**Product**
A robotic lawn mower that keeps private lawns cut by itself inside a buried boundary wire, and charges itself.

**Who needs it and why**
- Garden-care companies that place mowers at their customers' homes, look after them in their own workshops and pay for every repair.
- They need a mid-priced machine whose worn parts are quick to change.
- 4,000 mowers a year.

**Work**
- Lawns up to 700 m², slopes up to 40%.
- Cutting width 250 mm; cutting height adjustable by hand at least from 30 to 55 mm.
- One hour of mowing per charge, reckoned at an average draw of 65 W.
- Goes home when it rains.

**Size and mass**
- At most 600 mm long, 500 mm wide and 300 mm high.
- At most 12 kg, so that one person can carry it in one hand.

**Must work with**
- The boundary wires already laid.
- The existing charging station: two sprung contacts, 212 mm apart and 80 mm above the ground. The mower drives in nose first; its contact faces point 33° outward from straight ahead. Supply 29.4 V, 2 A.

**Safety**
- To be assessed to EN 50636-2-107.
- The blade stands still within 2 s of a stop command, or of the mower being lifted.
- A stop control on top that anyone can find, and that survives a 150 N push.
- Feet must be kept from the blade.

**Environment**
- Outdoors all season: sun, rain, dew, wet clippings, sand.
- Electrical parts protected to IP44.
- Frequent bumps into trees, walls and furniture.

**Service**
- Blade, wheels and battery can be changed in the workshop with hand tools, without breaking a bond or a seal that can't be used again.

## Design

**What the lawn asks of the wheels**

I size the drive at the 12 kg limit, which is 118 N. On a 40% slope 44 N pulls downhill. With a tenth of the load as turf drag, the wheels must push with 55 N. At a wheel radius of 114 mm that is 6.3 N m, or 3.1 N m a wheel. In a turn on the slope one wheel may carry nearly all of it, so each gear motor should give more than 6.3 N m. A 36 mm planetary unit with a 139:1 gearbox gives 7.1 N m at 57.5 rpm.

I drive at 42 rpm, about 30 m/min. A 250 mm cut then sweeps 450 m² an hour. If random paths cross each spot three times, 700 m² takes 4.7 hours of mowing, which fits into a day with charging breaks.

At their peak of 8 N m both wheels together push with 2 × 8 / 0.114 = 140 N. I size bumper and caster for that load, though the controller holds the mower to half of it.

**Fitting a 250 mm cut into 600 mm**

Two driven rear wheels steer by their difference in speed, and one central caster carries the nose. Two casters would make four rigid supports, and on rough ground a drive wheel could lose its grip. Three points always stand.

The blade's guard is 277 mm across. Placed wholly ahead of the tub's motor trough it would have to move 65 mm forward, with caster and nose, and the mower would be 605 mm long. So the guard reaches under the axle, and the wheels must be tall. A 180 mm wheel would put the tub's underside at 68 mm at best (axle 90, gearbox radius 18, wall 4), while the guard's top stands at 72 mm at a 55 mm cut. With 228 mm wheels the trough's underside is at 79 mm, and the guard's top at 77 mm at the highest setting of 60 mm.

**A blade that lasts, and a guard that follows it**

Small pivoting razors draw less power but need changing often, at the operator's cost. I choose one rigid four-armed blade of hardened stainless 420, bevelled on both edges of each arm so that it cuts either way round. The motor drives it directly: 0.25 N m at 4,000 rpm is 105 W.

For the height, a fixed guard reaching 5 mm below the blade at a 30 mm cut would still hang at 25 mm when the blade is set to 55, and drag through the grass. So motor, blade and guard move together. The motor stands in a 76 mm nylon cup that slides 35 mm in a sleeve of the tub, through a scraper and an O-ring. A slit collar clamps it. With 500 N in its M5 screw the ring presses with 2π × 500 = 3.1 kN in all. Even at a greasy friction of 0.08 it holds 250 N, against 118 N if the whole mower stands on the guard. But nylon creeps, and at 235 N in the screw that margin is gone; the preload left after a season must be measured.

**Wheels that don't lean on the gearbox**

Three times the mower's weight on one wheel is 350 N, at 61.5 mm from the gearbox's face. A wheel carried there by the 8 mm gearbox shaft would bend it with 21.5 N m, or 430 MPa. Instead a stainless stub axle runs in two 6202 bearings, 16.5 mm apart in a flange of their own. The outer one takes 350 × 47.5 / 16.5 = 1.0 kN, against a static rating of about 3.7 kN. The axle's bore floats on the keyed shaft, so the gearbox passes torque only. A 5 mm cross pin drives the wheel, and one M8 nut holds it. Its nylon insert locks again for about five changes before the nut is replaced, where thread lock would have to be renewed each time. Washer and nut take 1.6 + 9.5 = 11.1 mm, so the axle has 13 mm of thread; 10 mm would end inside the insert.

**A dry tub under a cover that takes the knocks**

A housing whose outer shell is also its sealed half would load the seal at every bump. So battery, boards and motors sit in a closed tub, and shell, hood and bumper form a second skin around it. The lid squeezes a 4 mm sponge cord to 2.8 mm. Lip seals guard both kinds of shaft, and a membrane vent lets the tub breathe.

The cover is fixed, with no floating mount to wear. Collisions are read from wheel current and speed. The price is that the mower pushes before it backs off. The motors' 140 N would be too much with children about, so the controller limits both wheels together to 8 N m, or 70 N; the slope needs 55 N. Whether 70 N is gentle enough isn't shown; if not, the cover needs a touch sensor.

**Stopping**

The red button moves 5 mm on a spring. Its skirt then lands on the floor of its well, so a 150 N push bypasses spring and magnet. Two Hall sensors watch the magnet, and either one brakes all motors. When the nose is lifted the caster drops 8 mm and takes a magnet away from its sensor. The bare aluminium handle at the tail senses touch. Two pins on top sense rain. A comb along each side of the bumper ends 38 mm above the ground to keep feet out.

**Energy and leads**

The station's 29.4 V fits seven lithium-ion cells at 4.2 V. With 2.5 Ah they would hold 65 Wh, which an hour at 65 W uses up, and an ageing pack would fall short. So I choose 3.5 Ah cells of the same size: 25.9 × 3.5 = 91 Wh. At their limits blade and wheels would draw 7.7 + 3.8 = 11.5 A, but the cells are rated for 10 A, so the controller holds all motors together to 9.5 A. Mowing up the full slope takes 5.5 + 3.0 = 8.5 A. The pack lies in the nose, where it loads the caster.

The main board lies over the wheel motors, so their leads are short. The blade motor's lead has a loop for its travel. Charging and rain leads meet the lid at screwed M12 plugs, so the cover comes away from the tub.

**Materials and tools at 4,000 a year**

This volume pays for injection moulds, so the large shapes are moulded with about 2 to 4 mm of wall and drafted faces. Covers are ASA for the sun, except the PC hatch; the bumpers are PP, which is tough. Tub and lid are flame-retardant PA6-GF30, because they enclose the battery; the load-bearing mouldings of drive and cutter are PA6-GF30. Blade, contacts, caster fork and battery strap are cut by laser, which needs no cutting die. Axles, caster stem and blade hub are turned. The caster's cross member is die-cast zinc, whose weight helps to hold the nose down.

**Building and repairing**

The tub takes handle, wheel drives, cutter, caster, battery and boards in that order. Then come the lid, the cover as one unit, the rear bumper and the wheels; guard, hub and blade are last.

A blade change is four screws from below, and a wheel is one nut. The blade's screws lock by a nylon patch instead of thread lock, and each new blade comes with four new ones. The tyres overhang bumper and skirts, so for the battery both wheels come off first. Then four screws and two M12 plugs free the cover, twelve screws the lid and two the strap.

**Check against the brief**

- Size: met, 540 × 441 × 253 mm over lip, axle ends and button, against 600 × 500 × 300.
- Mass: met, about 10.7 kg against 12.
- Cutting width and height: met, 250 mm and 25 to 60 mm; setting the height by hand is missed, it takes a hex key. A knob on a long stem must replace the screw's head, so that the hand stays outside the guard and off the blade. That puts it 135 mm out, where 20 N sideways would bend an M5 stem with 2.7 N m, or 420 MPa, close to the yield of a stainless screw. The stem needs a second bearing near the knob; this bearing, its seat under the tub and the hand's room beside the bumper have to be worked out.
- 40% slope: torque is met, 7.1 N m a motor against 6.3. With the centre of mass estimated at 88 mm ahead of the axle and 124 mm high, about 13 N stays on the caster. Grip on wet turf is to be tested; it takes a friction of about 0.6, and tyres that slip need deeper lugs.
- 700 m²: to be tested.
- One hour: met. 91 Wh at 65 W last 1.4 hours, and an ageing pack still gives the hour at 65 / 91 = 71% of its capacity.
- Station: met, with contacts 212 mm apart, 80 mm high and facing 33° outward, and seven cells that take 29.4 V.
- Boundary wire: to be tested. The zinc member's plate lies 40 mm under the coils' board and damps them a little.
- Rain: sensing provided, to be tested.
- Blade stop: estimated at 1.9 s, to be tested; the margin is thin. The blade must turn slower; how much, the brake test must show, and the cut may suffer.
- 150 N on the button, whether anyone finds it, foot protection, EN 50636-2-107, IP44, repeated bumps and a season of sun, wet clippings and sand: to be tested. PC hatch and PP bumpers need UV-stabilised grades.
- Carrying: a 12 mm bow, 39 mm off the tub's wall; its seat in the tub's wall is to be load-tested.
- Service: met. Hand tools are enough, the seals are used again, and nylon locks blade screws and hub nuts without a bond. The battery takes two nuts and 18 screws; is that quick enough for the buyer?
- Price: not costed; parts and moulds must be, against a limit to be asked of the buyer.

A tail raised by anything but the handle is noticed only through wheel current, so there the blade's stop on lifting is missed. A load sensor on each wheel drive must stop the blade when the wheels hang free; whether it can feel the load in a drive screwed rigidly to the tub, and its setting for rough ground, are to be tested. Two other weak spots stay open. The blade stays 96 mm inside the mower's widest point, so a strip along walls is left; the buyer must say whether it may be. At full load the blade motor turns 24 × 5.5 − 105 = 27 W into heat inside a plastic cup, and its temperature must be measured; if it runs too hot, the cup must be aluminium.

The model that follows doesn't have the height knob, the slower blade and the load sensors yet. I won't release it without them.

design.py (build123d, millimetres) builds the pieces and their assembly, and ends with product, the parts list, where each made piece names the folder of its shop programs. Its other words: bodies: what moves as one, the first standing still; joins: how the copies of a body hold; joints: a tree, each at 0 in the pose drawn; holds_by: the pair that keeps a setting, or hand, or load; lifted: off the floor for this move; stops: copies that meet at the end of a range; rolls: how it runs on the floor; springs: their two ends; cables: drawn only; order: each copy with the way it comes from, and how far; show: about six seconds of the product at work; along: threaded on before the wire is fixed; yearly: how many are made in a year; spec: the ratings, loads, sizes and flows of such a product; turn: leaves its place by turning; drives: what moves each axis; tolerances: datums, sizes and fits that matter, by piece. Part 1 of 3:

FILE: design.py
"""Robotic lawn mower: two driven rear wheels, a front caster and a 250 mm star blade.

The rear axle lies at x = 0, the nose points to -x, and the mower's left side is -y.
"""
import math
from bisect import bisect
from functools import cache

from build123d import *


WALL = 3
DRAFT, CORE_DRAFT = 1, 0.6  # on walls, and on ribs, bosses and cored holes
SIDES = (-1, 1)

# Axes
WHEEL_R = 114
AXLE_Z = WHEEL_R
BLADE_X = -110
CUT_HEIGHT, CUT_LOW, CUT_HIGH = 45, 25, 60
CASTER_X, CASTER_TRAIL, CASTER_R = -305, 20, 35
CASTER_DROP = 8

# Lines of the shell from nose to tail, (x, y, z), on one side
SPINE = [(-376, 0, 50), (-364, 0, 105), (-355, 0, 145), (-346, 0, 164), (-327, 0, 177), (-279, 0, 196), (-243, 0, 208),
         (-200, 0, 219), (-153, 0, 230), (-100, 0, 238), (-50, 0, 242), (-6, 0, 242), (29, 0, 238), (58, 0, 228),
         (88, 0, 208), (114, 0, 177), (131, 0, 139), (140, 0, 100), (146, 0, 40)]
HOOD_EDGE = [(-365, 102, 50), (-352, 96, 105), (-340, 92, 143), (-329, 91, 163), (-312, 93, 174), (-270, 101, 189),
             (-207, 114, 209), (-143, 126, 225), (-77, 136, 235), (-31, 140, 238), (16, 141, 237), (46, 142, 229),
             (80, 143, 208), (107, 144, 177), (124, 145, 139), (133, 146, 100), (139, 147, 40)]
SHOULDER_EDGE = [(-349, 128, 50), (-330, 118, 106), (-317, 115, 133), (-300, 118, 150), (-262, 138, 157), (-206, 160, 164),
                 (-161, 172, 168), (-111, 180, 172), (-40, 183, 178), (20, 181, 178), (62, 176, 163), (90, 172, 135),
                 (104, 170, 100), (110, 170, 40)]
LEDGE_EDGE = [(-361, 160, 50), (-339, 148, 99), (-326, 145, 122), (-305, 150, 138), (-266, 170, 145), (-210, 194, 148),
              (-165, 207, 152), (-115, 215, 156), (-48, 218, 160), (8, 216, 158), (42, 212, 145), (62, 210, 122),
              (72, 210, 92), (76, 210, 40)]
FAN = Vector(-100, 0, -60)  # all sections of the cover radiate from this line across the mower
FAN_ANGLES = [26, 28, 30, 32, 34, 36, 37.5, 39, 40.5, 42, 43.5, 45, 47, 49.5, 52.5, 56, 60, 65, 70, 76, 82, 88, 94, 100,
              105, 110, 115, 120, 125, 130, 135, 140, 145, 150]
# The side panel in plan, (x, y), at two heights
FLANK = {95: [(-420, 110), (-370, 112), (-333, 126), (-302, 152), (-263, 171), (-221, 183), (-171, 194), (-116, 201), (-40, 203), (170, 203)],
         180: [(-410, 96), (-358, 92), (-318, 100), (-290, 121), (-253, 146), (-215, 166), (-168, 183), (-114, 195), (-40, 199), (170, 199)]}
BELT_X, BELT_Z, BELT_SLOPE = -360, 105, 0.048  # the shell's lower edge rises toward the wheels
TAIL_BELT_Z = 100
LEDGE_STEP = 1.8  # the shoulder ends in a low step above the ledge
ARCH_R, ARCH_LIP_R, ARCH_Y, ARCH_ROOT_Y, ARCH_END_Z, ARCH_FOOT_Z = 123, 118, 209, 125, 146, 87
LAMP_TOP = [(-322, 97), (-302, 117)]  # where the recess at each front corner ends
LAMP_DEPTH = 3
FENDER_PANEL = [(-78, 204), (-32, 164), (58, 164), (84, 204)]  # stands a little proud on each arch
HOOD_LEVEL, PANEL_LEVEL, SKIN_GAP = 3.3, 8.3, 0.3  # outer faces above the shell's
PANEL_OUTLINE = [(-250, 0), (-250, 25), (-248, 42), (-238, 50), (-184, 63), (-117, 77), (-52, 88), (-10, 93), (40, 95),
                 (80, 94), (96, 90), (103, 78), (105, 40), (105, 0)]
CHANNEL_W, CHANNEL_DEPTH, CHANNEL_FROM = (20, 34), 1.8, 73  # half widths at its front and at the hatch, depth, and the section at which it starts
SEAM_X, SEAM_GAP = -6, 1.4
GRILLE_Y, GRILLE_TOP_Z, GRILLE_LEVEL, GRILLE_RIB, GRILLE_SLOTS, GRILLE_PITCH, GRILLE_SLOT = 64, 162, 8.3, 2.6, 12, 9.4, 5.4
BUTTON_X, BUTTON_D, BUTTON_TOP_Z = -59, 46, 253
BUTTON_TRAVEL, BUTTON_WALL = 5, 3.4
SPRING_D, SPRING_WIRE, SPRING_FREE, SPRING_TOP = 22, 1.3, 20, BUTTON_TOP_Z - BUTTON_WALL
WELL_Z, GUIDE_Z, GUIDE_RIM_Z, BUTTON_BOSS_Z = 234, 220, 244.4, 236.5  # floor of the button's well, both ends of its guide, end of its boss
PLUNGER_D, PLUNGER_FOOT, PLUNGER_FLOOR, PLUNGER_PLAY, STOP_MAGNET = 14, 1.5, 2.5, 0.55, 10  # the play leaves the nylon room to swell
PLUNGER_Z = GUIDE_Z - PLUNGER_FOOT
RAIN_X, RAIN_Y, RAIN_Z, RAIN_PIN = -152, 6, 235, 9
HINGE_X, HINGE_Y, HINGE_Z, KNUCKLE_R, HINGE_CLEAR_R, HINGE_FOOT_Z = -24, 42, 242, 4, 20, 212.8
ARM_T, ARM_AHEAD, ARM_LEAN, LUG_Y, LUG_BORE, EYE_BORE, FIN_END = 4, 8.5, 15, 4.2, 2.95, 3.25, 52
HINGE_RIB_T, HINGE_RIB_Z, HINGE_RIB_END = 1.3, 237, -70
HATCH_OPEN = 111  # past its dead point, so that it stays open
CATCH_X, CATCH_Z, CATCH_D, CATCH_H = 84, 204, 6, 3
SCOOP_X, SCOOP_Z, SCOOP_D = 108, 178, 26  # lets a finger under the hatch
SHELL_WINDOW = [(-258, 46), (-200, 82), (-80, 104), (58, 104), (76, 60), (160, 60)]
HANDLE_NOTCH = (72, 160)  # half width and top of the hand's way through the tail
HOOD_WINDOW = [(-178, 28), (-85, 38), (-48, 63), (12, 63)]
KEYPAD_WELL = [(21, 78), (61, 78)]
SHELL_GATE, HOOD_GATE = (-26, 113, 240.3), (-14, 71, 245.1)  # flat pads for the sprues
HOOD_SCREWS = [(-292, 62), (-196, 100), (-80, 122), (40, 124), (94, 78)]
PANEL_SCREWS = [(-212, 26), (-118, 54), (-32, 76)]
BUMPER_POSTS = [(-285, 128, 132), (-218, 157, 140), (-152, 171, 148)]
SHELL_POSTS = [(-238, 119, 170), (90, 142, 176)]
POST_DEEP = (30, 16)  # the tub's front and rear posts, below its rim
GUSSET_T, GUSSET_TOE, GUSSET_SLOPE = 1.5, 7, 30
BUMPER_GUSSETS, FRONT_GUSSETS = ((0, 120, 240), 22), ((30, 210, 300), 54)  # headings and reach

# Bumpers and skirts
BAND = [(-379, 0), (-378, 35), (-372, 68), (-357, 100), (-335, 128), (-303, 155), (-264, 175), (-222, 188), (-185, 197), (-150, 201)]
BAND_Z, BAND_FOOT_Z, BAND_FLANGE, BAND_LIP, BAND_LIP_END = 95, 62, 44, 8, -256
BAND_END = [(-121, 125), (-118, 86), (-109, BAND_FOOT_Z), (-108, 55)]
LOUVRE_X, LOUVRE_Z, LOUVRE_DEPTH, LOUVRE_RIBS, LOUVRE_PITCH = (-226, -128), 84, 5, 7, 12.5
COMB_X, COMB_TEETH, COMB_PITCH, COMB_W, COMB_Z = -258, 8, 14.2, 7, 38
TOOTH_RIB = 5.5
TUB_ROOM, LEAD_HOLE, LEAD_HOLE_D = 17, (-311, 105), 10  # the flange passes the tub, and holds the charging leads
PAD_AT, PAD_HEADING, PAD_R, PAD_W = (-359, 106, 80), 147, 150, 39  # the raised seat of each charging contact
CONTACT_L, CONTACT_H, CONTACT_T, CONTACT_CORNER = 62, 19, 0.91, 2.5
SKIRT = [(-153, 34), (-95, 34), (-116.5, ARCH_FOOT_Z - 0.5), (-126, ARCH_FOOT_Z - 0.5)]
SKIRT_FOOT, SKIRT_OUT, SKIRT_WALL = 0.2, 10, 2.5
SKIRT_SCREWS = [(-123, 72), (-124, 46)]
TAIL = [(60, 154), (147, 154)]
TAIL_SCREWS = [(72, 108), (80, 32)]
TAIL_CORNER, TAIL_LIP = 20, 6  # nothing of the tail hangs below 25 degrees from the tyres
WING_X, WING_Y, WING_FOOT_Z, WING_TOP_Z = 122, 200, 57, 86  # a guard behind each wheel

# Drive wheel, measured outward from its inner face
WHEEL_Y, WHEEL_W, WHEEL_TURN = 166, 47, 89
TYRE_R, LUGS, LUG_W, LUG_TURN = 108.5, 19, 10, -88
TYRE_STRETCH = 0.5  # moulded so much smaller in radius than its rim
RIM_R, RIM_FLANGE_R, WEB_Z, BEAD_R, BEAD_Z, RIM_KEYS = 101, 105, 28, 88, 33.5, 10
FACE_R, FACE_Z, FACE_WALL, FACE_SCREW_R, FACE_SEAT_Z, SPOKES = 94, 42, 2.5, 72.5, 39, 5
RECESS_AT, RECESS_R, RECESS_RIM_R, RECESS_DEPTH = 70, 33.5, 79, 6
HUB_R, HUB_Z, HUB_FOOT_Z, HUB_BORE = 15.5, 41.5, 12, 12.1
CROSS_PIN_Z, CROSS_PIN_D, CROSS_PIN_L = 17, 5, 28

# Thread-forming screws: (thread, length, pilot hole, clearance hole, boss)
BIG, MID, SMALL = (4.2, 13, 3.3, 4.6, 8.4), (3.5, 13, 2.8, 3.9, 7), (2.9, 9.5, 2.3, 3.2, 6)

# Tub and lid
TUB = [(-327, 40), (-285, 86), (-190, 116), (-75, 141), (96, 141)]
TUB_RADII = [25, 60, 100, 100, 50]
FLOOR_Z, RIM_Z, TROUGH_X, TROUGH_Z, TUB_DRAFT = 100, 152, 36, 79, 1.5
TUB_WALL, RIB_T, RIB_H = 4, 2.2, 10.5
INSIDE_Z = FLOOR_Z + TUB_WALL
BATTERY_X, BATTERY_SIZE, BATTERY_PAD, STRAP_Y = -240, (70, 132, 20), 3, 78
CROSS_RIBS, LONG_RIBS = (*(BATTERY_X + s * (BATTERY_SIZE[0] / 2 + 2) for s in SIDES), -166, -56, 62), (70, 108)
SEAL_D, GROOVE_W, GROOVE_DEPTH, RIM_W, LID_SCREW_OUT = 4, 5, 2.8, 7.5, 9.5
LID_SCREWS = [(-330, 50), (-268, 104), (-176, 131), (-52, 152), (52, 152), (107, 48)]
DECK_Z, TURRET, TURRET_Z = 163, [(-166, 70), (-120, 94), (66, 94)], 212
LEAD_D, LEAD_PAIR, LUG_T, INLET_H, INLET_DEEP = 1.8, 1.5, 0.75, 28, 13  # single leads of 0.75 mm2, which Micro-Fit terminals take
CHARGE_INLET, RAIN_INLET, VENT = (-205, -62), (-205, -20), (-205, 40)
SWITCH_AT, SWITCH_HOLE, SWITCH_PANEL, SWITCH_DEEP = (41, -62), 23, 2.4, 30
HANDLE_Y, HANDLE_Z, HANDLE_D, HANDLE_H, HANDLE_BEND, HANDLE_THREAD, HANDLE_TAPPED = 60, 136, 12, 50, 16, 6, 12
STRAP_L, STRAP_W, STRAP_H, STRAP_T, STRAP_BEND, STRAP_HOLE = 174, 30, 9, 1.21, 1.5, 5
BOARD_T, BOARD_Z = 1.6, 140
POWER_PLUG_H, SIGNAL_PLUG_H, SIDE_PLUG_L, SIDE_PLUG_BACK = 17.3, 8, 9.6, 5.35  # mated: Micro-Fit 3.0, JST PH upright and JST PH lying
MAIN_X, MAIN_SIZE, MAIN_HOLES = 3, (130, 170), [(-59, -78), (-59, -25), (-59, 25), (-59, 78), (59, -78), (59, 0), (59, 78)]
SENSOR_X, SENSOR_BOARD, SENSOR_HOLES = -292, [(-20, 36), (0, 60), (16, 60)], [(8, -38), (8, 38)]
KEYS_X, KEYS_Z, KEYS_SIZE, KEYS_HOLES = -4, 198.8, (128, 84), [(-57, -35), (-57, 35), (22, -35), (22, 35), (58, -37), (58, 37)]
KEYS = [(50, y) for y in (-27, -9, 9, 27)]  # on the keypad board
LAMPS = [(34, y) for y in (-20, 0, 20)]
KEY_WINDOW, LAMP_WINDOW = 14, 4  # in the lid, under the film
FILM_X, FILM_SIZE, FILM_T, PAD_SIZE, DIE_CUT_R = 41, (36, 92), 0.25, (66, 124), 4
STRAP_Z = INSIDE_Z + 0.7 * BATTERY_PAD + BATTERY_SIZE[2]
# Sockets, on their boards: (x, y, turn)
MOTOR_SOCKETS = [(-52, -42, 90), (-52, 42, 90), (-52, 0, 90)]  # left wheel, right wheel, blade
BATTERY_SOCKET, CHARGE_SOCKET, SENSOR_SOCKET, KEYS_SOCKET = (-38, -75, 0), (42, -75, 0), (-40, 78, 0), (56, 54, 90)
SWITCH_SOCKET, HANDLE_SOCKET = (-13, -77, 0), (58, 22, 90)
NOSE_SOCKET, LID_SOCKET, RAIN_SOCKET = (12, 20, 90), (14, 16, 90), (-44, -26, 90)

# Wheel drive, measured outward from the gearbox's face
MOTOR_Y, MOTOR_D, GEARBOX_L, MOTOR_L, MOTOR_PILOT, MOTOR_BOLTS, SHAFT_D, SHAFT_L = 128, 36, 46, 100, 22, 28, 8, 20
PARALLEL_KEY_B = 3  # width
PARALLEL_KEY_H = 3  # height
PARALLEL_KEY_L = 16  # length over the round ends
PARALLEL_KEY_CHAMFER = 0.2  # chamfer of the long edges
KEY_W, KEY_SUNK, KEY_PROUD, KEY_Z = PARALLEL_KEY_B, 1.8, 1.4, 11.5  # keyways to DIN 6885, with their depths in shaft and hub; the gearbox comes with this key
BARREL_D, PLATE_Z, PLATE_T, FLANGE_SIDE, FLANGE_BOLTS, CAP_BOLTS = 43, 24, 3.5, 65, 24, 28.5
FLANGE_FLOOR, PILOT_BORE = 4, MOTOR_PILOT + 0.02
INNER_BEARING_Z, BEARING_Z, BEARING_BORE, BEARING_D, BEARING_W = 8.5, 25, 15, 35, 11  # two 6202, one on each side of the axle's collar
JOURNAL_D, TRACK_D = BEARING_BORE + 0.01, BEARING_BORE - 0.08  # a light press in the inner rings, which pass free over the seal's track
AXLE_START, AXLE_COLLAR, AXLE_BORE_Z, AXLE_D, AXLE_THREAD = 3, 18.5, 24, 12, 13  # the thread passes the hub nut's nylon insert
AXLE_BORE, RUN_OUT_D, RUN_OUT_Z = SHAFT_D + 0.1, 4, 22  # the bore floats on the gearbox's shaft; its keyway runs out in a cross hole
AXLE_STEP = WHEEL_Y + HUB_FOOT_Z - MOTOR_Y
AXLE_END = WHEEL_Y + HUB_Z - MOTOR_Y
AXLE_PIN_Z = WHEEL_Y + CROSS_PIN_Z - MOTOR_Y
CAP_Z = BEARING_Z + BEARING_W
AXLE_RELIEF = (6.2, AXLE_END, 2)  # (diameter, z, width)
BLADE_SCREW_D, AXLE_CENTRE = 5, 2.5
SEAL_Z, SEAL_OD, SEAL_W = 45.5, 26, 7
CAP_RING, CAP_CORD, CAP_GROOVE = 38, 1.5, 1.1

# Cutter, measured up from the blade's underside
BLADE_D, BLADE_T, BLADE_TIP, BLADE_WAIST, BLADE_BOLTS, BLADE_BORE = 250, 1.9, 16, 42, 30, 18
BLADE_EDGE, BLADE_BEVEL, BLADE_LAND, BLADE_ROOT = 68, 30, 0.2, 10
BLADE_HUB_D, BLADE_HUB_Z, NECK_D, NECK_Z = 43, 10, 20, 19
SPINDLE_D, SPINDLE_SEAT, SPINDLE_END, SPINDLE_TAPPED, SPINDLE_KEY_Z, SPINDLE_WASHER = 12, 10, 0.6, 13, 9.8, 1.5  # the hub is drawn up against the shaft's shoulder
CUP_D, CUP_Z, CUP_TOP, CUP_FLANGE_D, CUP_SEAT_Z, CUP_EARS = 76, 20, 106, 86, 31, 52
BLADE_MOTOR_D, BLADE_MOTOR_L, BLADE_MOTOR_PILOT, BLADE_MOTOR_BOLTS = 57, 72, 25, 38
SPINDLE_SEAL_D, SPINDLE_SEAL_Z, SEAL_RING = 22, CUP_Z + 2.2, 1
SLEEVE_Z = CUT_LOW + CUP_TOP - WALL
CUP_CORD, SCRAPER_T, CUP_GROOVE, CUP_GLAND = 3, 1.2, 5, 2.55  # the gland has the depth for a sliding O-ring
GUARD_R, GUARD_TOP, GUARD_FOOT, GUARD_HUB, GUARD_RIBS, GUARD_RIB_Z = 135, 17, -5, (24, 38), 12, 10
GUARD_SCREW_R, GUARD_SEAT_Z, GUARD_SLOTS, GUARD_SLOT, GUARD_PITCH, CASTER_SWEEP = 30, 16, 7, 11, 8, 62
KEY_HOLE_AT, KEY_HOLE = (-60, -35), (46, 28)  # for the key of the height clamp
GUIDE_D, GUIDE_L = 8, 40
GUIDE_TOP = CUT_HIGH + CUP_TOP
COLLAR_H, COLLAR_WAIST, COLLAR_SCREWS, CLAMP_AT, CLAMP_Z, CLAMP_LUG = 22, -8, [0, 70, -70], 47, -13, 5

# Caster, measured up from the floor
CASTER_BORE, CASTER_HUB, BUSH_D = 10.2, 31, 12
CASTER_W, CASTER_SLEEVE, FORK_T, FORK_GAP, FORK_Z, FORK_BEND, FORK_HOLE = 28, 10, 3.04, 32, 79, 3.2, 6.4
TOWER_Z, TOWER_TOP, CASTER_STEM_D, STEM_PLAY, DOME_Z = 86, 118, 10, 0.1, 135.5
BRACKET, BRACKET_T, BRACKET_RIB, BRACKET_RIB_Z = [(-20, 36), (21, 82), (72, 98)], 4.5, 3.4, 87
CROWN, FORK_EYE, STEM_COLLAR, STEM_FOOT = (-12, 14), 9, 15.5, 70
STEM_TOP = TOWER_TOP + 1 + CASTER_DROP
STEM_RELIEF, STEM_HOLE = (4.6, FORK_Z + FORK_T - 2, 2), (4, 3.3, 10, 13)  # (thread, pilot, tapped depth, drilled depth)
CASTER_SCREWS = [(x, s * y) for x, y in ((-7, 24), (49, 79)) for s in SIDES]


# ---------------------------------------------------------------- plain bodies

def lean(height, degrees=DRAFT):
    return height * math.tan(math.radians(degrees))


def pairs(places):
    return [(x, s * y, *rest) for x, y, *rest in places for s in SIDES]


def polar(r, angles):
    return [(r * math.cos(math.radians(a)), r * math.sin(math.radians(a))) for a in angles]


def both_sides(shape):
    return [shape, shape.mirror(Plane.XZ)]


def turned(*profile, at=(0, 0)):
    """A body of revolution about an upright axis, from (r, z) corners."""
    outline = Wire.make_polygon([(r, 0, z) for r, z in profile])
    return Solid.revolve(Face(outline), 360, Axis.Z).translate((*at, 0))


def peg(d, tip, root, at=(0, 0), degrees=DRAFT):
    """A drafted round body, d across at its tip."""
    return turned((0, tip), (d / 2, tip), (d / 2 + lean(abs(root - tip), degrees), root), (0, root), at=at)


def bore(d, z0, z1, at=(0, 0)):
    return peg(d, z0, z1, at, 0)


def tube(inner, outer, z0, z1):
    return turned((inner / 2, z0), (outer / 2, z0), (outer / 2, z1), (inner / 2, z1))


def pilot(screw, mouth, end, at=(0, 0)):
    """The cored hole in which a screw forms its thread."""
    return peg(screw[2] + 0.1 - 2 * lean(abs(end - mouth), CORE_DRAFT), end, mouth, at, CORE_DRAFT)


def boss(screw, tip, root, at, deep=None):
    """A screw boss with its pilot hole, which starts at the tip."""
    way = math.copysign(1, root - tip)
    return peg(screw[4], tip, root, at, CORE_DRAFT).cut(pilot(screw, tip, tip + way * deep if deep else root + way, at))


def rounded(corners, radii, by, z):
    """A closed outline from the corners of its +y half, moved outward, at a height."""
    radii = list(radii) if isinstance(radii, list) else [radii] * len(corners)
    ring = [Vector(x, y, z) for x, y in [*corners, *((x, -y) for x, y in reversed(corners))]]
    arcs = []
    for k, (p, radius) in enumerate(zip(ring, radii + radii[::-1])):
        u, v = (p - ring[k - 1]).normalized(), (ring[(k + 1) % len(ring)] - p).normalized()
        a, b = Vector(-u.Y, u.X), Vector(-v.Y, v.X)
        turn = math.copysign(1, v.cross(u).Z)
        centre = p - (a + b) / (1 + a.dot(b)) * radius * turn
        arcs.append([centre + n * (radius * turn + by) for n in (a, (a + b).normalized(), b)])
    return Wire([*(Edge.make_three_point_arc(*arc) for arc in arcs),
                 *(Edge.make_line(arcs[k - 1][2], arc[0]) for k, arc in enumerate(arcs))])


def stack(corners, radii, *levels):
    """A body on such an outline, through levels of (outset, z)."""
    return Solid.make_loft([rounded(corners, radii, by, z) for by, z in levels], ruled=True)


def rib(a, b, thick, tip, root, degrees=CORE_DRAFT):
    """A drafted wall from a to b in plan, so thick at its tip."""
    way = (Vector(*b) - Vector(*a)).normalized()
    side, wires = Vector(-way.Y, way.X), []
    for z in (tip, root):
        more = lean(abs(z - tip), degrees)
        p, q, half = Vector(*a, z) - way * more, Vector(*b, z) + way * more, thick / 2 + more
        wires.append(Wire.make_polygon([p - side * half, q - side * half, q + side * half, p + side * half]))
    return Solid.make_loft(wires, ruled=True)


def across(profile, y0=-300, y1=300):
    """A side view, (x, z) corners, drawn out across the mower."""
    return Solid.extrude(Face(Wire.make_polygon([(x, y0, z) for x, z in profile])), (0, y1 - y0, 0))


def slab(z0, z1, half=450):
    return Solid.make_box(2 * half, 2 * half, z1 - z0, Plane((-half, -half, z0)))


# ---------------------------------------------------------------- sculpted bodies

def belt_z(x):
    return BELT_Z + BELT_SLOPE * (x - BELT_X)


def fan_plane(angle):
    """A section of the cover: local x is the mower's y, local y runs outward from the fan's line."""
    a = math.radians(angle)
    return Plane(FAN, x_dir=(0, 1, 0), z_dir=(math.sin(a), 0, math.cos(a)))


@cache
def shell_lines():
    lines = []
    for points in (SPINE, HOOD_EDGE, SHOULDER_EDGE, LEDGE_EDGE):
        spline = Edge.make_spline([Vector(p) for p in points])
        fine = [spline.position_at(k / 600) for k in range(601)]
        lines.append(([math.degrees(math.atan2(p.Z - FAN.Z, FAN.X - p.X)) for p in fine], fine))
    return lines


@cache
def station(angle):
    """Where the four lines cross a section, and the way they run there."""
    out = []
    for angles, fine in shell_lines():
        k = min(max(bisect(angles, angle), 2), len(fine) - 2)
        share = (angle - angles[k - 1]) / (angles[k] - angles[k - 1])
        out.append((fine[k - 1] + (fine[k] - fine[k - 1]) * share, (fine[k + 1] - fine[k - 2]).normalized()))
    return out


@cache
def section(angle, level):
    """(y, r) of spine, hood edge, shoulder edge and ledge edge at a level above the shell, and last the crown's own edge."""
    plane, ((p0, t0), (p1, t1), (p2, t2), (p3, t3)) = fan_plane(angle), station(angle)
    normal = lambda along, across: along.cross(across).normalized()
    mitre = lambda a, b: (a + b) / (1 + a.dot(b))
    crown = normal(t1, p1 - p0 - Vector(0, p1.Y / 2, 0))
    moves = [(p0, t0, normal(t0, Vector(0, 1, 0))), (p1, t1, mitre(crown, normal(t1, p2 - p1))),
             (p2, t2, mitre(normal(t2, p2 - p1), normal(t2, p3 - p2))), (p3, t3, normal(t3, p3 - p2)), (p1, t1, crown)]
    points = [plane.to_local_coords(p + (m - t * (m.dot(plane.z_dir) / t.dot(plane.z_dir))) * level) for p, t, m in moves]
    return [(p.X, p.Y) for p in points]


def crown_r(angle, level, y):
    (_, middle), *_, (edge_y, edge) = section(angle, level)
    return middle - (middle - edge) * (y / edge_y) ** 2


def crown_z(x, y, level):
    """Height of the crown above a place in plan."""
    low, high = FAN_ANGLES[0], FAN_ANGLES[-1]
    for _ in range(22):
        point = fan_plane(angle := (low + high) / 2).from_local_coords((y, crown_r(angle, level, y)))
        low, high = (angle, high) if point.X < x else (low, angle)
    return point.Z


def hoop(angle, middle, rest):
    """A closed section: an arc across the spine at r = middle to the first of rest, then straight runs, mirrored."""
    at = lambda y, r: fan_plane(angle).from_local_coords((y, r))
    (y, r), rest = rest[0], [*rest, (rest[-1][0], 60)]
    round_about = [at(*p) for p in rest] + [at(-y, r) for y, r in reversed(rest)]
    return Wire([Edge.make_bezier(at(-y, r), at(0, 2 * middle - r), at(y, r)),
                 *(Edge.make_line(a, b) for a, b in zip(round_about, round_about[1:]))])


def hoops(shape, first=FAN_ANGLES[0], last=FAN_ANGLES[-1]):
    return Solid.make_loft([hoop(angle, *shape(angle)) for angle in FAN_ANGLES if first <= angle <= last])


@cache
def hull(level):
    """Crown, shoulders and ledges."""
    def shape(angle):
        (_, middle), hood_edge, (y, r), ledge_edge, _ = section(angle, level)
        return middle, [hood_edge, (y, r), (y + 0.8, r - LEDGE_STEP - 0.8), ledge_edge, (260 + level, ledge_edge[1] - 10)]
    return hoops(shape)


@cache
def dome(level):
    """The crown alone, carried on beyond the hood's edge."""
    def shape(angle):
        y = station(angle)[1][0].Y + 8 + level
        return crown_r(angle, level, 0), [(y, crown_r(angle, level, y)), (y + 60, 100)]
    return hoops(shape)


@cache
def channelled_dome(level):
    """The crown of panel and hatch, with the channel down its middle."""
    def shape(angle):
        deeper, wider = (min(max((angle - CHANNEL_FROM) / run, 0), 1) for run in (10, 27))
        depth = CHANNEL_DEPTH * deeper * deeper * (3 - 2 * deeper)
        half = CHANNEL_W[0] + (CHANNEL_W[1] - CHANNEL_W[0]) * wider * (2 - wider)
        wire_y = (half, half + 4)
        return [(y, crown_r(angle, level, y) - d) for y, d in zip((0, *wire_y, 112), (depth, depth, 0, 0))]

    wires = []
    for angle in (a for a in FAN_ANGLES if 52 <= a <= 135):
        at = lambda y, r: fan_plane(angle).from_local_coords((y, r))
        (_, middle), (y1, r1), (y2, r2), (y3, r3) = shape(angle)
        bow = (y2 + y3) / 2, 2 * crown_r(angle, level, (y2 + y3) / 2) - (r2 + r3) / 2
        edges = [Edge.make_bezier(at(-y1, r1), at(0, 2 * middle - r1), at(y1, r1)), Edge.make_line(at(-y3, 60), at(y3, 60))]
        for s in SIDES:
            edges += [Edge.make_line(at(s * y1, r1), at(s * y2, r2)), Edge.make_line(at(s * y3, r3), at(s * y3, 60)),
                      Edge.make_bezier(at(s * y2, r2), at(s * bow[0], bow[1]), at(s * y3, r3))]
        wires.append(Wire(edges))
    return Solid.make_loft(wires)


def outset(points, by):
    """A half outline that runs nose to tail on +y, moved outward."""
    spline = Edge.make_spline([Vector(*p) for p in points], parameters=list(range(len(points))))
    out = []
    for k, (x, y) in enumerate(points):
        way = spline.tangent_at(Vector(x, y)) if y else Vector(0, -1 if k else 1)
        move = by(x) if callable(by) else by
        out.append((x - way.Y * move, y + way.X * move))
    return out


def pace(points):
    """Spline parameters by the length run."""
    run = [0.0]
    for a, b in zip(points, points[1:]):
        run.append(run[-1] + math.dist(a, b))
    return run


@cache
def flank(level):
    """The two side panels, as a body between them."""
    wires = []
    for z, points in FLANK.items():
        near = [Vector(x, y, z) for x, y in outset(points, level)]
        far = [Vector(p.X, -p.Y, z) for p in near]
        wires.append(Wire([*(Edge.make_spline(side, parameters=pace(FLANK[95])) for side in (near, far)),
                           Edge.make_line(near[0], far[0]), Edge.make_line(near[-1], far[-1])]))
    return Solid.make_loft(wires, ruled=True)


def arch_wire(r, y, ahead=0.0):
    """A wheel arch seen from the side; its legs spread downward, and its face leans inward."""
    plane = Plane((-ahead, y, AXLE_Z), x_dir=(1, 0, 0), z_dir=(0, -1, -lean(1)))
    spread = math.radians(4)
    x, z, down = r * math.cos(spread), r * math.sin(spread), 100
    foot = x + (z + down) * math.tan(spread)
    corners = [(x, z), (foot, -down), (-foot, -down), (-x, z)]
    return plane * Wire([Edge.make_three_point_arc((-x, z), (0, r), (x, z)),
                         *(Edge.make_line(a, b) for a, b in zip(corners, corners[1:]))])


@cache
def arches(level):
    rim = max(2.5 + level / 2, 1)
    return both_sides(Solid.make_loft([arch_wire(ARCH_R + level, ARCH_ROOT_Y + level, 6), arch_wire(ARCH_R + level, ARCH_Y + level - rim),
                                       arch_wire(ARCH_R + level - rim, ARCH_Y + level)], ruled=True))


def arch_openings(wider=0.0, out=20):
    return both_sides(Solid.make_loft([arch_wire(ARCH_LIP_R + wider, y) for y in (ARCH_Y - 12, ARCH_Y + out)], ruled=True))


@cache
def skin(level):
    """The whole shell as a solid, at a level above its outer face."""
    with BuildPart() as sides:
        add(flank(level))
        add(slab(max(FLANK) - 1, 300))
    with BuildPart() as body:
        add(hull(level))
        add(sides.part, mode=Mode.INTERSECT)
        add(arches(level))
    return body.part


def patch(outline, steps):
    """An upright body on a mirrored outline; steps are (outset, level above the crown) of its sloping side."""
    wires = []
    for k, (by, level) in enumerate([steps[0], *steps, steps[-1]]):
        height = lambda x, y: 120 if k == 0 else 290 if k == len(steps) + 1 else crown_z(x, y, level)
        half = [(x, y, height(x, y)) for x, y in outset(outline, by)]
        wires.append(Wire([Edge.make_spline([Vector(x, s * y, z) for x, y, z in half], [Vector(0, s, 0), Vector(0, -s, 0)],
                                            parameters=pace(outline), scale=False) for s in SIDES]))
    return Solid.make_loft(wires, ruled=True)


# ---------------------------------------------------------------- cover

def below_belt(above=0.0):
    return across([(-450, belt_z(-450) + above), (-60, belt_z(-60) + above), (60, TAIL_BELT_Z + above), (250, TAIL_BELT_Z + above),
                   (250, -100), (-450, -100)])


def arch_ends(more=0.0):
    """Behind the wheels the arches stop short of the belt line."""
    top = ARCH_END_Z + more
    return both_sides(across([(60, top), (ARCH_R - 3 + more, top), (ARCH_R + more, 90), (60, 90)], ARCH_ROOT_Y + 10, 300)
                      .fuse(across([(60, top), (140, top), (143, 90), (60, 90)], 168, 300)).clean().solid())


def arch_legs():
    """Ahead of each wheel the arch's rim runs on down over the bumper, to the skirt."""
    rim = [(-5.2, -7), (-4.9, -2.7), (-2.4, -0.2), (-0.2, -0.2), (-0.2, -2.9), (-2.1, -3.9), (-2.5, -7)]
    slim = [(1, 1), (1, -0.5), (0.5, -1), (-1, -1), (-1, 0.8), (-0.6, 1), (-1, 1)]
    return both_sides(Solid.make_loft([Wire.make_polygon([(x + u * by - ARCH_LIP_R, y + v * by + ARCH_Y, z) for (x, y), (u, v) in zip(rim, slim)])
                                       for by, z in ((0, belt_z(-ARCH_LIP_R) + 1), (0.4, ARCH_FOOT_Z))], ruled=True))


def handle_notch():
    half, top = HANDLE_NOTCH
    with BuildPart() as notch:
        with BuildSketch(Plane.YZ.offset(TUB[-1][0])) as outline:
            Polygon((-half - 4, 80), (half + 4, 80), (half, top), (-half, top), align=None)
            fillet(outline.vertices().group_by(Axis.Y)[-1], 15)
        extrude(amount=70)
    return notch.part


def seat_z(x, y, level):
    """Where a boss that hangs from the crown at this level ends."""
    return round(min(crown_z(x + d, y, level) for d in (-2, 2)) - 10.5)


def cups(places, level, wall):
    """Pockets in a skin that take the bosses of the skin above; wall 0 is their inside."""
    r = BIG[4] / 2 + 0.8 + wall
    return [Solid.make_loft([Wire.make_circle(r + lean(up, 1.5), Plane((x, y, seat_z(x, y, level) - wall * 1.2 + up))) for up in (0, 14, 28)])
            for x, y in pairs(places)]


def cup_holes(places, level):
    return [bore(BIG[3], seat_z(x, y, level) - 5, seat_z(x, y, level) + 1, (x, y)) for x, y in pairs(places)]


def lamps(level):
    """The recess at each front corner, or below its floor the bulge behind it; it follows the shoulder between its two edges."""
    edge, shift = (0.07, 0) if level >= -LAMP_DEPTH else (-0.03, 1.2 * WALL)

    def shape(angle):
        _, a, b, *_ = section(angle, level)
        a, b = [(a[0] + (b[0] - a[0]) * k, a[1] + (b[1] - a[1]) * k) for k in (edge, 1 - edge)]
        corners = [a, b, (b[0] + 7, b[1] + 9), (a[0] + 1, a[1] + 9)]
        return fan_plane(angle) * Wire.make_polygon(corners)
    (x0, y0), (x1, y1) = LAMP_TOP
    front = Solid.extrude(Face(Wire.make_polygon([(2 * x0 - x1 + shift, 2 * y0 - y1, 60), (2 * x1 - x0 + shift, 2 * y1 - y0, 60),
                                                  (-400, 2 * y1 - y0, 60), (-400, 2 * y0 - y1, 60)])), (0, 0, 160))
    return both_sides(Solid.make_loft([shape(a) for a in FAN_ANGLES if a < 50]).intersect(front).solid())


def gate_pad(at, more=0.0):
    x, y, z = at
    return rib((x - 4 - more, y), (x + 4 + more, y), 8 + 2 * more, z + more, z - 2, 10)


def gussets(posts, headings, reach):
    """Ribs that spread a collision from a boss into the skin; their toes stand on the post under it."""
    def outline(r, up):
        root, half = BIG[4] / 3, GUSSET_T / 2 + lean(up, CORE_DRAFT)
        return Wire.make_polygon([(root, -half, up), (r, -half, up), (r, half, up), (root, half, up)])
    rise = lean(reach - GUSSET_TOE, GUSSET_SLOPE)
    gusset = Solid.make_loft([outline(GUSSET_TOE, 0), outline(reach, rise), outline(reach + lean(40), rise + 40)], ruled=True)
    return [body for post in posts for heading in headings for body in both_sides(Pos(*post) * Rot(0, 0, heading) * gusset)]


def shell_room(level=-WALL):
    with BuildPart() as room:
        add(skin(level))
        add(lamps(level - LAMP_DEPTH), mode=Mode.SUBTRACT)
    return room.part


def make_shell():
    with BuildPart() as room:
        add(shell_room())
        add(arch_openings())
        add(cups(HOOD_SCREWS, SKIN_GAP, 2.5), mode=Mode.SUBTRACT)
        add([boss(BIG, z, 250, (x, y)) for x, y, z in pairs(BUMPER_POSTS + SHELL_POSTS)], mode=Mode.SUBTRACT)
        add(gussets(BUMPER_POSTS, *BUMPER_GUSSETS) + gussets(SHELL_POSTS[:1], *FRONT_GUSSETS), mode=Mode.SUBTRACT)
    with BuildPart() as fender_panel:
        with BuildSketch(Plane.XY.offset(190)) as outline:
            Polygon(*FENDER_PANEL, align=None)
            fillet(outline.vertices().group_by(Axis.Y)[0], 50)
        extrude(amount=60, dir=(0, 0, 1))
        add(arches(0.9)[0], mode=Mode.INTERSECT)
    with BuildPart() as shell:
        add(skin(0))
        add([*both_sides(fender_panel.part), gate_pad(SHELL_GATE)])
        add(lamps(-LAMP_DEPTH), mode=Mode.SUBTRACT)
        add(room.part, mode=Mode.SUBTRACT)
        add([below_belt(), *arch_ends(), handle_notch()], mode=Mode.SUBTRACT)
        add(arch_legs())
        add(stack(SHELL_WINDOW, 14, (-1.5, 140), (3, 260)), mode=Mode.SUBTRACT)
        add(cups(HOOD_SCREWS, SKIN_GAP, 0), mode=Mode.SUBTRACT)
        add(cup_holes(HOOD_SCREWS, SKIN_GAP), mode=Mode.SUBTRACT)
    return shell.part


def grille_outline(x, by, up=0.0):
    """The grille seen from ahead, with its arched top."""
    foot, half, top = 80, GRILLE_Y + by, GRILLE_TOP_Z + by + up
    corners = [(x, half - 5, top - 9), (x, half + 1, foot), (x, -half - 1, foot), (x, 5 - half, top - 9)]
    return Wire([Edge.make_three_point_arc(corners[-1], (x, 0, top), corners[0]), *(Edge.make_line(a, b) for a, b in zip(corners, corners[1:]))])


def grille_prism(by, flare=0.0, ahead=0.0):
    return Solid.make_loft([grille_outline(-385 - ahead, by - 20 * flare, -15 * flare), grille_outline(-330, by + 10 * flare, 20 * flare)], ruled=True)


def hood_room(level=SKIN_GAP):
    with BuildPart() as behind_grille:
        add(grille_prism(level - 3, 0.3))
        add(dome(level + GRILLE_LEVEL - GRILLE_RIB - HOOD_LEVEL), mode=Mode.INTERSECT)
    with BuildPart() as room:
        add(dome(level))
        add(behind_grille.part)
    return room.part


def keypad_well(wall):
    return stack(KEYPAD_WELL, 8, (wall, TURRET_Z + 1 - 3 * (wall < 1)), (wall + 1.5, 262))


def catch_cup(wall):
    return peg(15 + 2 * wall, CATCH_Z - CATCH_H - wall, 262, (CATCH_X, 0), 3)


def fin_notches(start=6, wide=4.5):
    """In the wall of the keypad's well, for the hatch's fins."""
    return [rib((start, y), (22, y), wide, 227, 260, 3) for _, y in pairs([(0, HINGE_Y)])]


def scoop(wall):
    return peg(SCOOP_D + 2 * wall, SCOOP_Z - wall, 230, (SCOOP_X, 0), 3)


def make_hood():
    def shape(angle):
        y = station(angle)[1][0].Y
        return crown_r(angle, HOOD_LEVEL, 0), [(y - 3, crown_r(angle, HOOD_LEVEL, y - 3)), (y, crown_r(angle, 1.2, y))]

    with BuildPart() as frame:
        add(grille_prism(1, 0.5))
        add(dome(GRILLE_LEVEL), mode=Mode.INTERSECT)
    with BuildPart() as slots:
        with BuildSketch(Plane.YZ.offset(-390)):
            with Locations((0, 140)), GridLocations(GRILLE_PITCH, 0, GRILLE_SLOTS, 1):
                Rectangle(GRILLE_SLOT, 100)
        extrude(amount=55)
        add(grille_prism(-4), mode=Mode.INTERSECT)
        add(dome(GRILLE_LEVEL - GRILLE_RIB), mode=Mode.SUBTRACT)
    with BuildPart() as room:
        add(hood_room())
        add([*cups(PANEL_SCREWS, PANEL_LEVEL - WALL, 2.5), keypad_well(2.5), catch_cup(2.5), scoop(2.5)], mode=Mode.SUBTRACT)
        add([boss(BIG, seat_z(x, y, SKIN_GAP), 262, (x, y)) for x, y in pairs(HOOD_SCREWS)], mode=Mode.SUBTRACT)
    with BuildPart() as hood:
        add(hoops(shape))
        add([frame.part, gate_pad(HOOD_GATE)])
        add(slots.part, mode=Mode.SUBTRACT)
        add(room.part, mode=Mode.SUBTRACT)
        add([below_belt(), gate_pad(SHELL_GATE, 0.5), handle_notch()], mode=Mode.SUBTRACT)
        add([stack(HOOD_WINDOW, 8, (0, 200), (2, 260)), keypad_well(0), catch_cup(0), scoop(0)], mode=Mode.SUBTRACT)
        add(fin_notches(), mode=Mode.SUBTRACT)
        add(bore(2.5, CATCH_Z - CATCH_H - 4, CATCH_Z - CATCH_H + 1, (CATCH_X - 5.2, 0)), mode=Mode.SUBTRACT)  # drain
        add(cups(PANEL_SCREWS, PANEL_LEVEL - WALL, 0), mode=Mode.SUBTRACT)
        add(cup_holes(PANEL_SCREWS, PANEL_LEVEL - WALL), mode=Mode.SUBTRACT)
    return hood.part


@cache
def panel_outside():
    with BuildPart() as body:
        add(channelled_dome(PANEL_LEVEL))
        add(patch(PANEL_OUTLINE, [(0.1, 2.5), (0, 4.7), (-7, PANEL_LEVEL + 1)]), mode=Mode.INTERSECT)
    return body.part


@cache
def panel_room(more=0.0):
    """Under panel and hatch, which stand on a rim."""
    with BuildPart() as hollow:
        add(channelled_dome(PANEL_LEVEL - 2.2 + more))
        add(patch(PANEL_OUTLINE, [(-3.5 + more, 2.5), (-7.5 + more, PANEL_LEVEL - 1.5)]), mode=Mode.INTERSECT)
    with BuildPart() as room:
        add(dome(HOOD_LEVEL + 0.2 + more))
        add(hollow.part)
    return room.part


def ahead_of(x):
    return across([(-450, 0), (x, 0), (x, 300), (-450, 300)])


def button_well(wall):
    return peg(BUTTON_D + 1.2 + 2 * wall, WELL_Z - wall, 262, (BUTTON_X, 0))


def plunger_cone(more, z0, z1):
    """The stop plunger and its guide have the same draft, so that they bear over their whole length."""
    return peg(PLUNGER_D + more - 2 * lean(z1 - GUIDE_Z, CORE_DRAFT), z1, z0, degrees=CORE_DRAFT)


def rain_pocket(wall):
    return stack([(RAIN_X - 6, RAIN_Y + 6), (RAIN_X + 6, RAIN_Y + 6)], 5, (wall, RAIN_Z - wall), (wall + 3, 256))


def hinge_hole(d, y0, y1):
    return Solid.make_cylinder(d / 2, y1 - y0, Plane((HINGE_X, y0, HINGE_Z), z_dir=(0, 1, 0)))


def make_top_panel():
    lugs = [y for _, y in pairs([(0, HINGE_Y - LUG_Y), (0, HINGE_Y + LUG_Y)])]
    with BuildPart() as lug:
        with BuildSketch(Plane.XZ):
            with Locations((HINGE_X, HINGE_Z)):
                Circle(KNUCKLE_R)
            Polygon(*[(HINGE_X + x, HINGE_Z + z) for x, z in ((-KNUCKLE_R, 0), (KNUCKLE_R, 0), (7, 14), (-7, 14))], align=None)
        extrude(amount=70, both=True)
        add(Compound([rib((-40, y), (-10, y), 2.6, 238, 260) for y in lugs]).fuse(), mode=Mode.INTERSECT)
    with BuildPart() as ribs:  # back the edge that stops the open hatch, and lead its load into the skin
        add([rib((HINGE_RIB_END, y), (SEAM_X, y), HINGE_RIB_T, HINGE_RIB_Z - 1, 260) for y in lugs])
        add(across([(HINGE_RIB_END, 247), (HINGE_X - 14, HINGE_RIB_Z), (HINGE_X + 10, HINGE_RIB_Z), (SEAM_X, 244), (SEAM_X, 262), (HINGE_RIB_END, 262)]), mode=Mode.INTERSECT)
    with BuildPart() as room:
        add(panel_room())
        add([button_well(2.4), rain_pocket(2.4), peg(PLUNGER_D + 4.6, GUIDE_Z, WELL_Z, (BUTTON_X, 0), CORE_DRAFT)], mode=Mode.SUBTRACT)
        add([boss(BIG, seat_z(x, y, PANEL_LEVEL - WALL), 262, (x, y)) for x, y in pairs(PANEL_SCREWS)], mode=Mode.SUBTRACT)
        add([lug.part, ribs.part], mode=Mode.SUBTRACT)
    with BuildPart() as panel:
        add(panel_outside())
        add(ahead_of(SEAM_X - SEAM_GAP / 2), mode=Mode.INTERSECT)
        add(room.part, mode=Mode.SUBTRACT)
        add([button_well(0), rain_pocket(0)], mode=Mode.SUBTRACT)
        add(peg(PLUNGER_D + 4.4, GUIDE_RIM_Z, WELL_Z - 1, (BUTTON_X, 0), CORE_DRAFT))  # seats the spring, and keeps water off the plunger
        add(plunger_cone(PLUNGER_PLAY, GUIDE_Z - 1, GUIDE_RIM_Z + 1).translate((BUTTON_X, 0, 0)), mode=Mode.SUBTRACT)
        add([bore(3.2, RAIN_Z - 5, RAIN_Z + 1, at) for at in pairs([(RAIN_X, RAIN_Y)])], mode=Mode.SUBTRACT)
        add([bore(3, WELL_Z - 5, WELL_Z + 1, (BUTTON_X + x, y)) for x, y in polar(16, (90, 270))], mode=Mode.SUBTRACT)  # drains
        add(both_sides(hinge_hole(LUG_BORE, HINGE_Y - 7, HINGE_Y + 7)), mode=Mode.SUBTRACT)
    return panel.part


def gooseneck_gap(more, width):
    """The room between each hinge arm and the panel's edge."""
    with BuildPart() as gap:
        with BuildSketch(Plane.XZ):
            with Locations((HINGE_X, HINGE_Z)):
                Circle(HINGE_CLEAR_R + more)
                Polygon((0, 0), (HINGE_CLEAR_R + more, 0), (HINGE_CLEAR_R + more + lean(30, 3.5), 30), (0, 30), align=None)
            Polygon((-60, 200), *((HINGE_X + KNUCKLE_R + 0.05 - more + lean(HINGE_Z - z, 3), z) for z in (200, 280)), (-60, 280), align=None, mode=Mode.SUBTRACT)
        extrude(amount=70, both=True)
        add(Compound([rib((-40, s * HINGE_Y), (10, s * HINGE_Y), width, 215, 280, 3 * bool(more)) for s in SIDES]).fuse(), mode=Mode.INTERSECT)
    return gap.part


def gooseneck_relief(y0, y1):
    """Behind each hinge arm's leg, which leans forward so that the hatch opens past upright."""
    x, down = HINGE_X + KNUCKLE_R + 0.15, HINGE_CLEAR_R + 5
    wedge = across([(x, HINGE_Z), (x - lean(down, ARM_LEAN), HINGE_Z - down), (x + 2, HINGE_Z - down), (x + 2, HINGE_Z)], y0, y1)
    return wedge.intersect(hinge_hole(2 * HINGE_CLEAR_R, y0 - 1, y1 + 1)).solid()


def make_hatch():
    with BuildPart() as arms:
        with BuildSketch(Plane.XZ):
            with Locations((HINGE_X, HINGE_Z)):
                Circle(KNUCKLE_R)
            Polygon((HINGE_X - 1.8, HINGE_Z + 3.4), (HINGE_X - ARM_AHEAD, HINGE_Z), (HINGE_X - ARM_AHEAD + 0.4, HINGE_FOOT_Z + 5), (HINGE_X - 2, HINGE_FOOT_Z),
                    (-11, HINGE_FOOT_Z), (5, 227), (8, 248.5), (SEAM_X + 2, 248.5), (SEAM_X + 2, HINGE_Z), (HINGE_X, HINGE_Z), align=None)
        extrude(amount=70, both=True)
        add(Compound([rib((-40, s * HINGE_Y), (20, s * HINGE_Y), ARM_T, HINGE_FOOT_Z - 1, 260) for s in SIDES]).fuse(), mode=Mode.INTERSECT)
    with BuildPart() as fins:  # lead the arms' load into the skin
        add([rib((3, y), (FIN_END, y), 1.4, 226, 260) for _, y in pairs([(0, HINGE_Y)])])
        add(across([(0, 227), (FIN_END + 2, 238), (FIN_END + 2, 262), (0, 262)]), mode=Mode.INTERSECT)
    with BuildPart() as room:
        add(panel_room())
        add(fins.part, mode=Mode.SUBTRACT)
        add(peg(CATCH_D + 4, CATCH_Z, 262, (CATCH_X, 0)).cut(bore(CATCH_D + 0.1, CATCH_Z - 1, CATCH_Z + CATCH_H, (CATCH_X, 0)),
                                                              peg(CATCH_D - 2.5, 263, CATCH_Z, (CATCH_X, 0), CORE_DRAFT)), mode=Mode.SUBTRACT)
    with BuildPart() as hatch:
        add(panel_outside())
        add([ahead_of(SEAM_X + SEAM_GAP / 2), room.part], mode=Mode.SUBTRACT)
        add(arms.part)
        add(gooseneck_gap(0, ARM_T + 2), mode=Mode.SUBTRACT)
        add(both_sides(gooseneck_relief(HINGE_Y - 4, HINGE_Y + 4)), mode=Mode.SUBTRACT)
        add(both_sides(hinge_hole(EYE_BORE, HINGE_Y - 4, HINGE_Y + 4)), mode=Mode.SUBTRACT)
    return hatch.part


def make_stop_button():
    """Its origin is the end of its boss."""
    top, skirt, r = BUTTON_TOP_Z - BUTTON_BOSS_Z, WELL_Z + BUTTON_TRAVEL - BUTTON_BOSS_Z, BUTTON_D / 2
    with BuildPart() as button:
        with BuildSketch(Plane.XZ) as profile:
            Polygon((0, top), (0, top - BUTTON_WALL), (r - 3, top - BUTTON_WALL), (r - 2.6, skirt), (r, skirt), (r - 0.3, top), align=None)
            fillet(profile.vertices().group_by(Axis.Y)[-1].sort_by(Axis.X)[-1], 2.5)
        revolve(axis=Axis.Z)
        add(peg(MID[4], 0, top - 1, degrees=CORE_DRAFT))
        add(pilot(MID, 0, top - BUTTON_WALL), mode=Mode.SUBTRACT)
    return button.part


def make_stop_plunger():
    """Drawn at its height in the mower. Its foot is the button's upper stop, and the magnet in it takes no load."""
    top, floor = SPRING_TOP - 0.2, BUTTON_BOSS_Z - PLUNGER_FLOOR
    with BuildPart() as plunger:
        add([bore(PLUNGER_D + 4, PLUNGER_Z, GUIDE_Z), plunger_cone(0, GUIDE_Z - 1, top)])
        seat, magnet_top = STOP_MAGNET / 2 + 0.08, PLUNGER_Z + STOP_MAGNET  # with room for the glue
        add(turned((0, PLUNGER_Z), (seat + 0.4, PLUNGER_Z), (seat + 0.09, PLUNGER_Z + 0.5), (seat, magnet_top), (4, magnet_top), (3.9, floor), (0, floor)), mode=Mode.SUBTRACT)
        add([bore(MID[3], floor - 1, BUTTON_BOSS_Z + 1), peg(MID[4] + 0.15, BUTTON_BOSS_Z, top + 1, degrees=CORE_DRAFT)], mode=Mode.SUBTRACT)
    return plunger.part


def make_stop_spring():
    with BuildPart() as spring:
        with BuildSketch():
            Circle(SPRING_D / 2)
            Circle(SPRING_D / 2 - SPRING_WIRE, mode=Mode.SUBTRACT)
        extrude(amount=SPRING_TOP - WELL_Z)
    return spring.part

def rain_pin_outline():
    """(r, z) of the threaded end, and of the end that stands in the rain."""
    return [(1.1, -7.5), (1.5, -7.1), (1.5, 0), (3, 0)], [(3, 1.5), (2, 2.5), (2, RAIN_PIN - 1), (1, RAIN_PIN)]


def make_rain_pin():
    stud, tip = rain_pin_outline()
    with BuildPart() as pin:
        with BuildSketch(Plane.XZ):
            Polygon((0, stud[0][1]), *stud, *tip, (0, RAIN_PIN), align=None)
        revolve(axis=Axis.Z)
    return pin.part


# ---------------------------------------------------------------- bumpers and skirts

def band_wire(by, z, rises=False):
    """The bumper's outline, drafted; a wire that rises lies z above the belt line."""
    height = (lambda x: belt_z(x) + z) if rises else (lambda x: z)
    move = lambda x: by - lean(height(x) - BAND_Z)
    (end_x, end_y), slope = BAND[-1], BELT_SLOPE * rises
    near = [Vector(x, y, height(x)) for x, y in [*outset(BAND, move)[:-1], (end_x, end_y + move(end_x))]]
    ring = [Vector(p.X, -p.Y, p.Z) for p in near[:0:-1]] + near
    ends = [ring[-1], *(Vector(-100, s * (end_y + move(-100)), height(-100)) for s in (1, -1)), ring[0]]
    whole = [*((x, -y) for x, y in BAND[:0:-1]), *BAND]
    front = Edge.make_spline(ring, [Vector(-1, 0, -slope), Vector(1, 0, slope)], parameters=pace(whole), scale=False)
    return Wire([front, *(Edge.make_line(a, b) for a, b in zip(ends, ends[1:]))])


def band(level, foot=BAND_FOOT_Z):
    return Solid.make_loft([band_wire(level, foot), band_wire(level, -5 + level * 0.4, True), band_wire(level * 0.4 - 5, level - 0.4, True)], ruled=True)


def band_wall(level):
    return Solid.make_loft([band_wire(level, z) for z in (50, 130)], ruled=True)


def band_point(x, by, z):
    """A place on the bumper's +y side, and the way the wall runs there."""
    front = band_wire(by, z).edges().sort_by(SortBy.LENGTH)[-1]
    place = min((front.position_at(k / 800) for k in range(801)), key=lambda p: abs(p.X - x) + 1000 * (p.Y < 0))
    way = front.tangent_at(place)
    return place, way * math.copysign(1, way.X)


def pad_plane(side=1):
    """At the middle of a contact's seat: y up along the wall, z outward."""
    (x, y, z), (dx, dy) = PAD_AT, polar(1, [PAD_HEADING])[0]
    out = Vector(dx, side * dy, lean(1)).normalized()
    return Plane((x, side * y, z), x_dir=Vector(0, 0, 1).cross(out), z_dir=out)


def pad(level):
    def outline(up, back, half):
        r, half = PAD_R + level, half + level
        sag = r - math.sqrt(r * r - half * half)
        corners = [(half, up, level - back - sag), (half + 9, up, -20), (-half - 9, up, -20), (-half, up, level - back - sag)]
        return pad_plane() * Wire([Edge.make_three_point_arc(corners[-1], (0, up, level - back), corners[0]),
                                   *(Edge.make_line(a, b) for a, b in zip(corners, corners[1:]))])
    top = belt_z(PAD_AT[0]) - PAD_AT[2] - 2
    return both_sides(Solid.make_loft([outline(-30, 0, PAD_W + 4), outline(top - 4 + level * 0.4, 0, PAD_W - 1), outline(top + level, 6 - level * -0.6, PAD_W - 3)], ruled=True))


def louvres(more, level):
    (x0, x1), z = LOUVRE_X, LOUVRE_Z - more
    with BuildPart() as recess:
        add(across([(x0 - more - 4, 128), (x0 - more + 4, z), (x1 + more, z), (x1 + more + 1.5, 128)]))
        add(band_wall(level - LOUVRE_DEPTH), mode=Mode.SUBTRACT)
    return recess.part


def bumper_posts(wall):
    """Hollow posts up to the shell's bosses; wall 0 is their inside."""
    return [peg(9.4 + 2 * wall, z - WALL + wall * 1.2, belt_z(x) - (2 if wall > 1 else 9), (x, y)) for x, y, z in pairs(BUMPER_POSTS)]


def bumper_room(level=-WALL):
    with BuildPart() as room:
        add(band(level, 45))
        add(pad(level))
        add(louvres(-level, level), mode=Mode.SUBTRACT)
    return room.part


def behind_bumper(ahead=0.0):
    return across([*((x - ahead, z) for x, z in BAND_END), (-60, BAND_END[-1][1]), (-60, BAND_END[0][1])])


def skirt_plane(side):
    """On the bumper's side wall: z outward, with the mower's x and z."""
    return Plane((0, side * (BAND[-1][1] + lean(BAND_Z)), 0), x_dir=(-side, 0, 0), z_dir=(0, side, lean(1)))


def tooth_rib(place, inward, top):
    """Stiffens a tooth of a comb from behind, and runs on up the wall."""
    along = Vector(-inward.Y, inward.X)
    return Solid.make_loft([Wire.make_polygon([Vector(place.X, place.Y, z) + along * u + inward * v for u, v in ((-t, root), (t, root), (t, deep), (-t, deep))])
                            for t, root, deep, z in ((0.7, 0.2, 2, COMB_Z + 1), (1, 0.2, TOOTH_RIB, BAND_FOOT_Z), (1.4, 1.7, TOOTH_RIB + 0.5, top))], ruled=True)


def make_bumper(drilled=True):
    with BuildPart() as lip:
        add(Solid.make_loft([band_wire(by, BAND_FOOT_Z + up) for by, up in ((BAND_LIP - 0.5, 0), (BAND_LIP - 0.5, 2.2), (-1, 4.4))], ruled=True))
        add(ahead_of(BAND_LIP_END), mode=Mode.INTERSECT)
    with BuildPart() as recesses:
        add(louvres(0, 0))
        for k in range(LOUVRE_RIBS):
            x = LOUVRE_X[0] + 10 + k * LOUVRE_PITCH
            place, _ = band_point(x, 0, BAND_Z)
            fin = Solid.make_loft([Wire.make_polygon([(x - t, 150, z), (x + t, 150, z), (x + t, place.Y - back, z), (x - t, place.Y - back - 0.5, z)])
                                   for t, back, z in ((1.6, 0.4, LOUVRE_Z - 1), (1.1, 3, 130))], ruled=True)
            add(both_sides(fin), mode=Mode.SUBTRACT)
    with BuildPart() as bumper:
        add(band(0))
        add([*pad(0), lip.part])
        add(recesses.part, mode=Mode.SUBTRACT)
        add([bumper_room(), slab(0, BAND_FOOT_Z), behind_bumper()], mode=Mode.SUBTRACT)
        add(Solid.make_loft([band_wire(-BAND_FLANGE, z) for z in (90, 130)], ruled=True), mode=Mode.SUBTRACT)
        add(stack(TUB, TUB_RADII, (TUB_ROOM, 90), (TUB_ROOM + lean(40), 130)), mode=Mode.SUBTRACT)
        add([bore(LEAD_HOLE_D, 95, 115, at) for at in pairs([LEAD_HOLE])], mode=Mode.SUBTRACT)
        add(bumper_posts(2.5))
        add(bumper_posts(0) + [bore(BIG[3], z - 5, z + 1, (x, y)) for x, y, z in pairs(BUMPER_POSTS)], mode=Mode.SUBTRACT)
        for k in range(-1, COMB_TEETH):  # the comb that keeps feet from the blade; its first tooth is a ramp
            place, way = band_point(COMB_X + k * COMB_PITCH, -WALL / 2, BAND_FOOT_Z)
            side, ramp = Vector(-way.Y, way.X), 15 * (k < 0)
            add(both_sides(Solid.make_loft([
                Wire.make_polygon([place + way * u + side * v + Vector(0, 0, z - BAND_FOOT_Z) for u, v in ((-w - long, -t), (w, -t), (w, t), (-w - long, t))])
                for w, t, long, z in ((COMB_W / 2, 1.3, ramp, BAND_FOOT_Z + 0.5), (COMB_W / 2 - 0.6, 1, 0, COMB_Z))], ruled=True)))
            top = LOUVRE_Z - 1.5 if place.X > LOUVRE_X[0] + 4 else belt_z(place.X) - WALL
            add(both_sides(tooth_rib(place, -side, top)))
        y = BAND[-1][1] + lean(BAND_Z - BAND_FOOT_Z) - WALL / 2
        add(both_sides(rib((-145, y), (-111, y), 2.1, COMB_Z + 3, BAND_FOOT_Z + 0.5)))  # carries the skirt
        for side in SIDES * drilled:
            add(pad_plane(side) * bore(7, -6, 1), mode=Mode.SUBTRACT)
            add([skirt_plane(side) * bore(SMALL[3], -5, 1, (-side * x, z)) for x, z in SKIRT_SCREWS], mode=Mode.SUBTRACT)
    return bumper.part


def make_contact():
    with BuildPart() as contact:
        with BuildSketch(Plane.XZ):
            with Locations((0, -PAD_R)):
                Circle(PAD_R + CONTACT_T)
                Circle(PAD_R, mode=Mode.SUBTRACT)
        extrude(amount=CONTACT_H, both=True)
        with BuildSketch(Plane.XY.offset(-10)):
            RectangleRounded(CONTACT_L, CONTACT_H, CONTACT_CORNER)
        extrude(amount=20, mode=Mode.INTERSECT)
    return contact.part
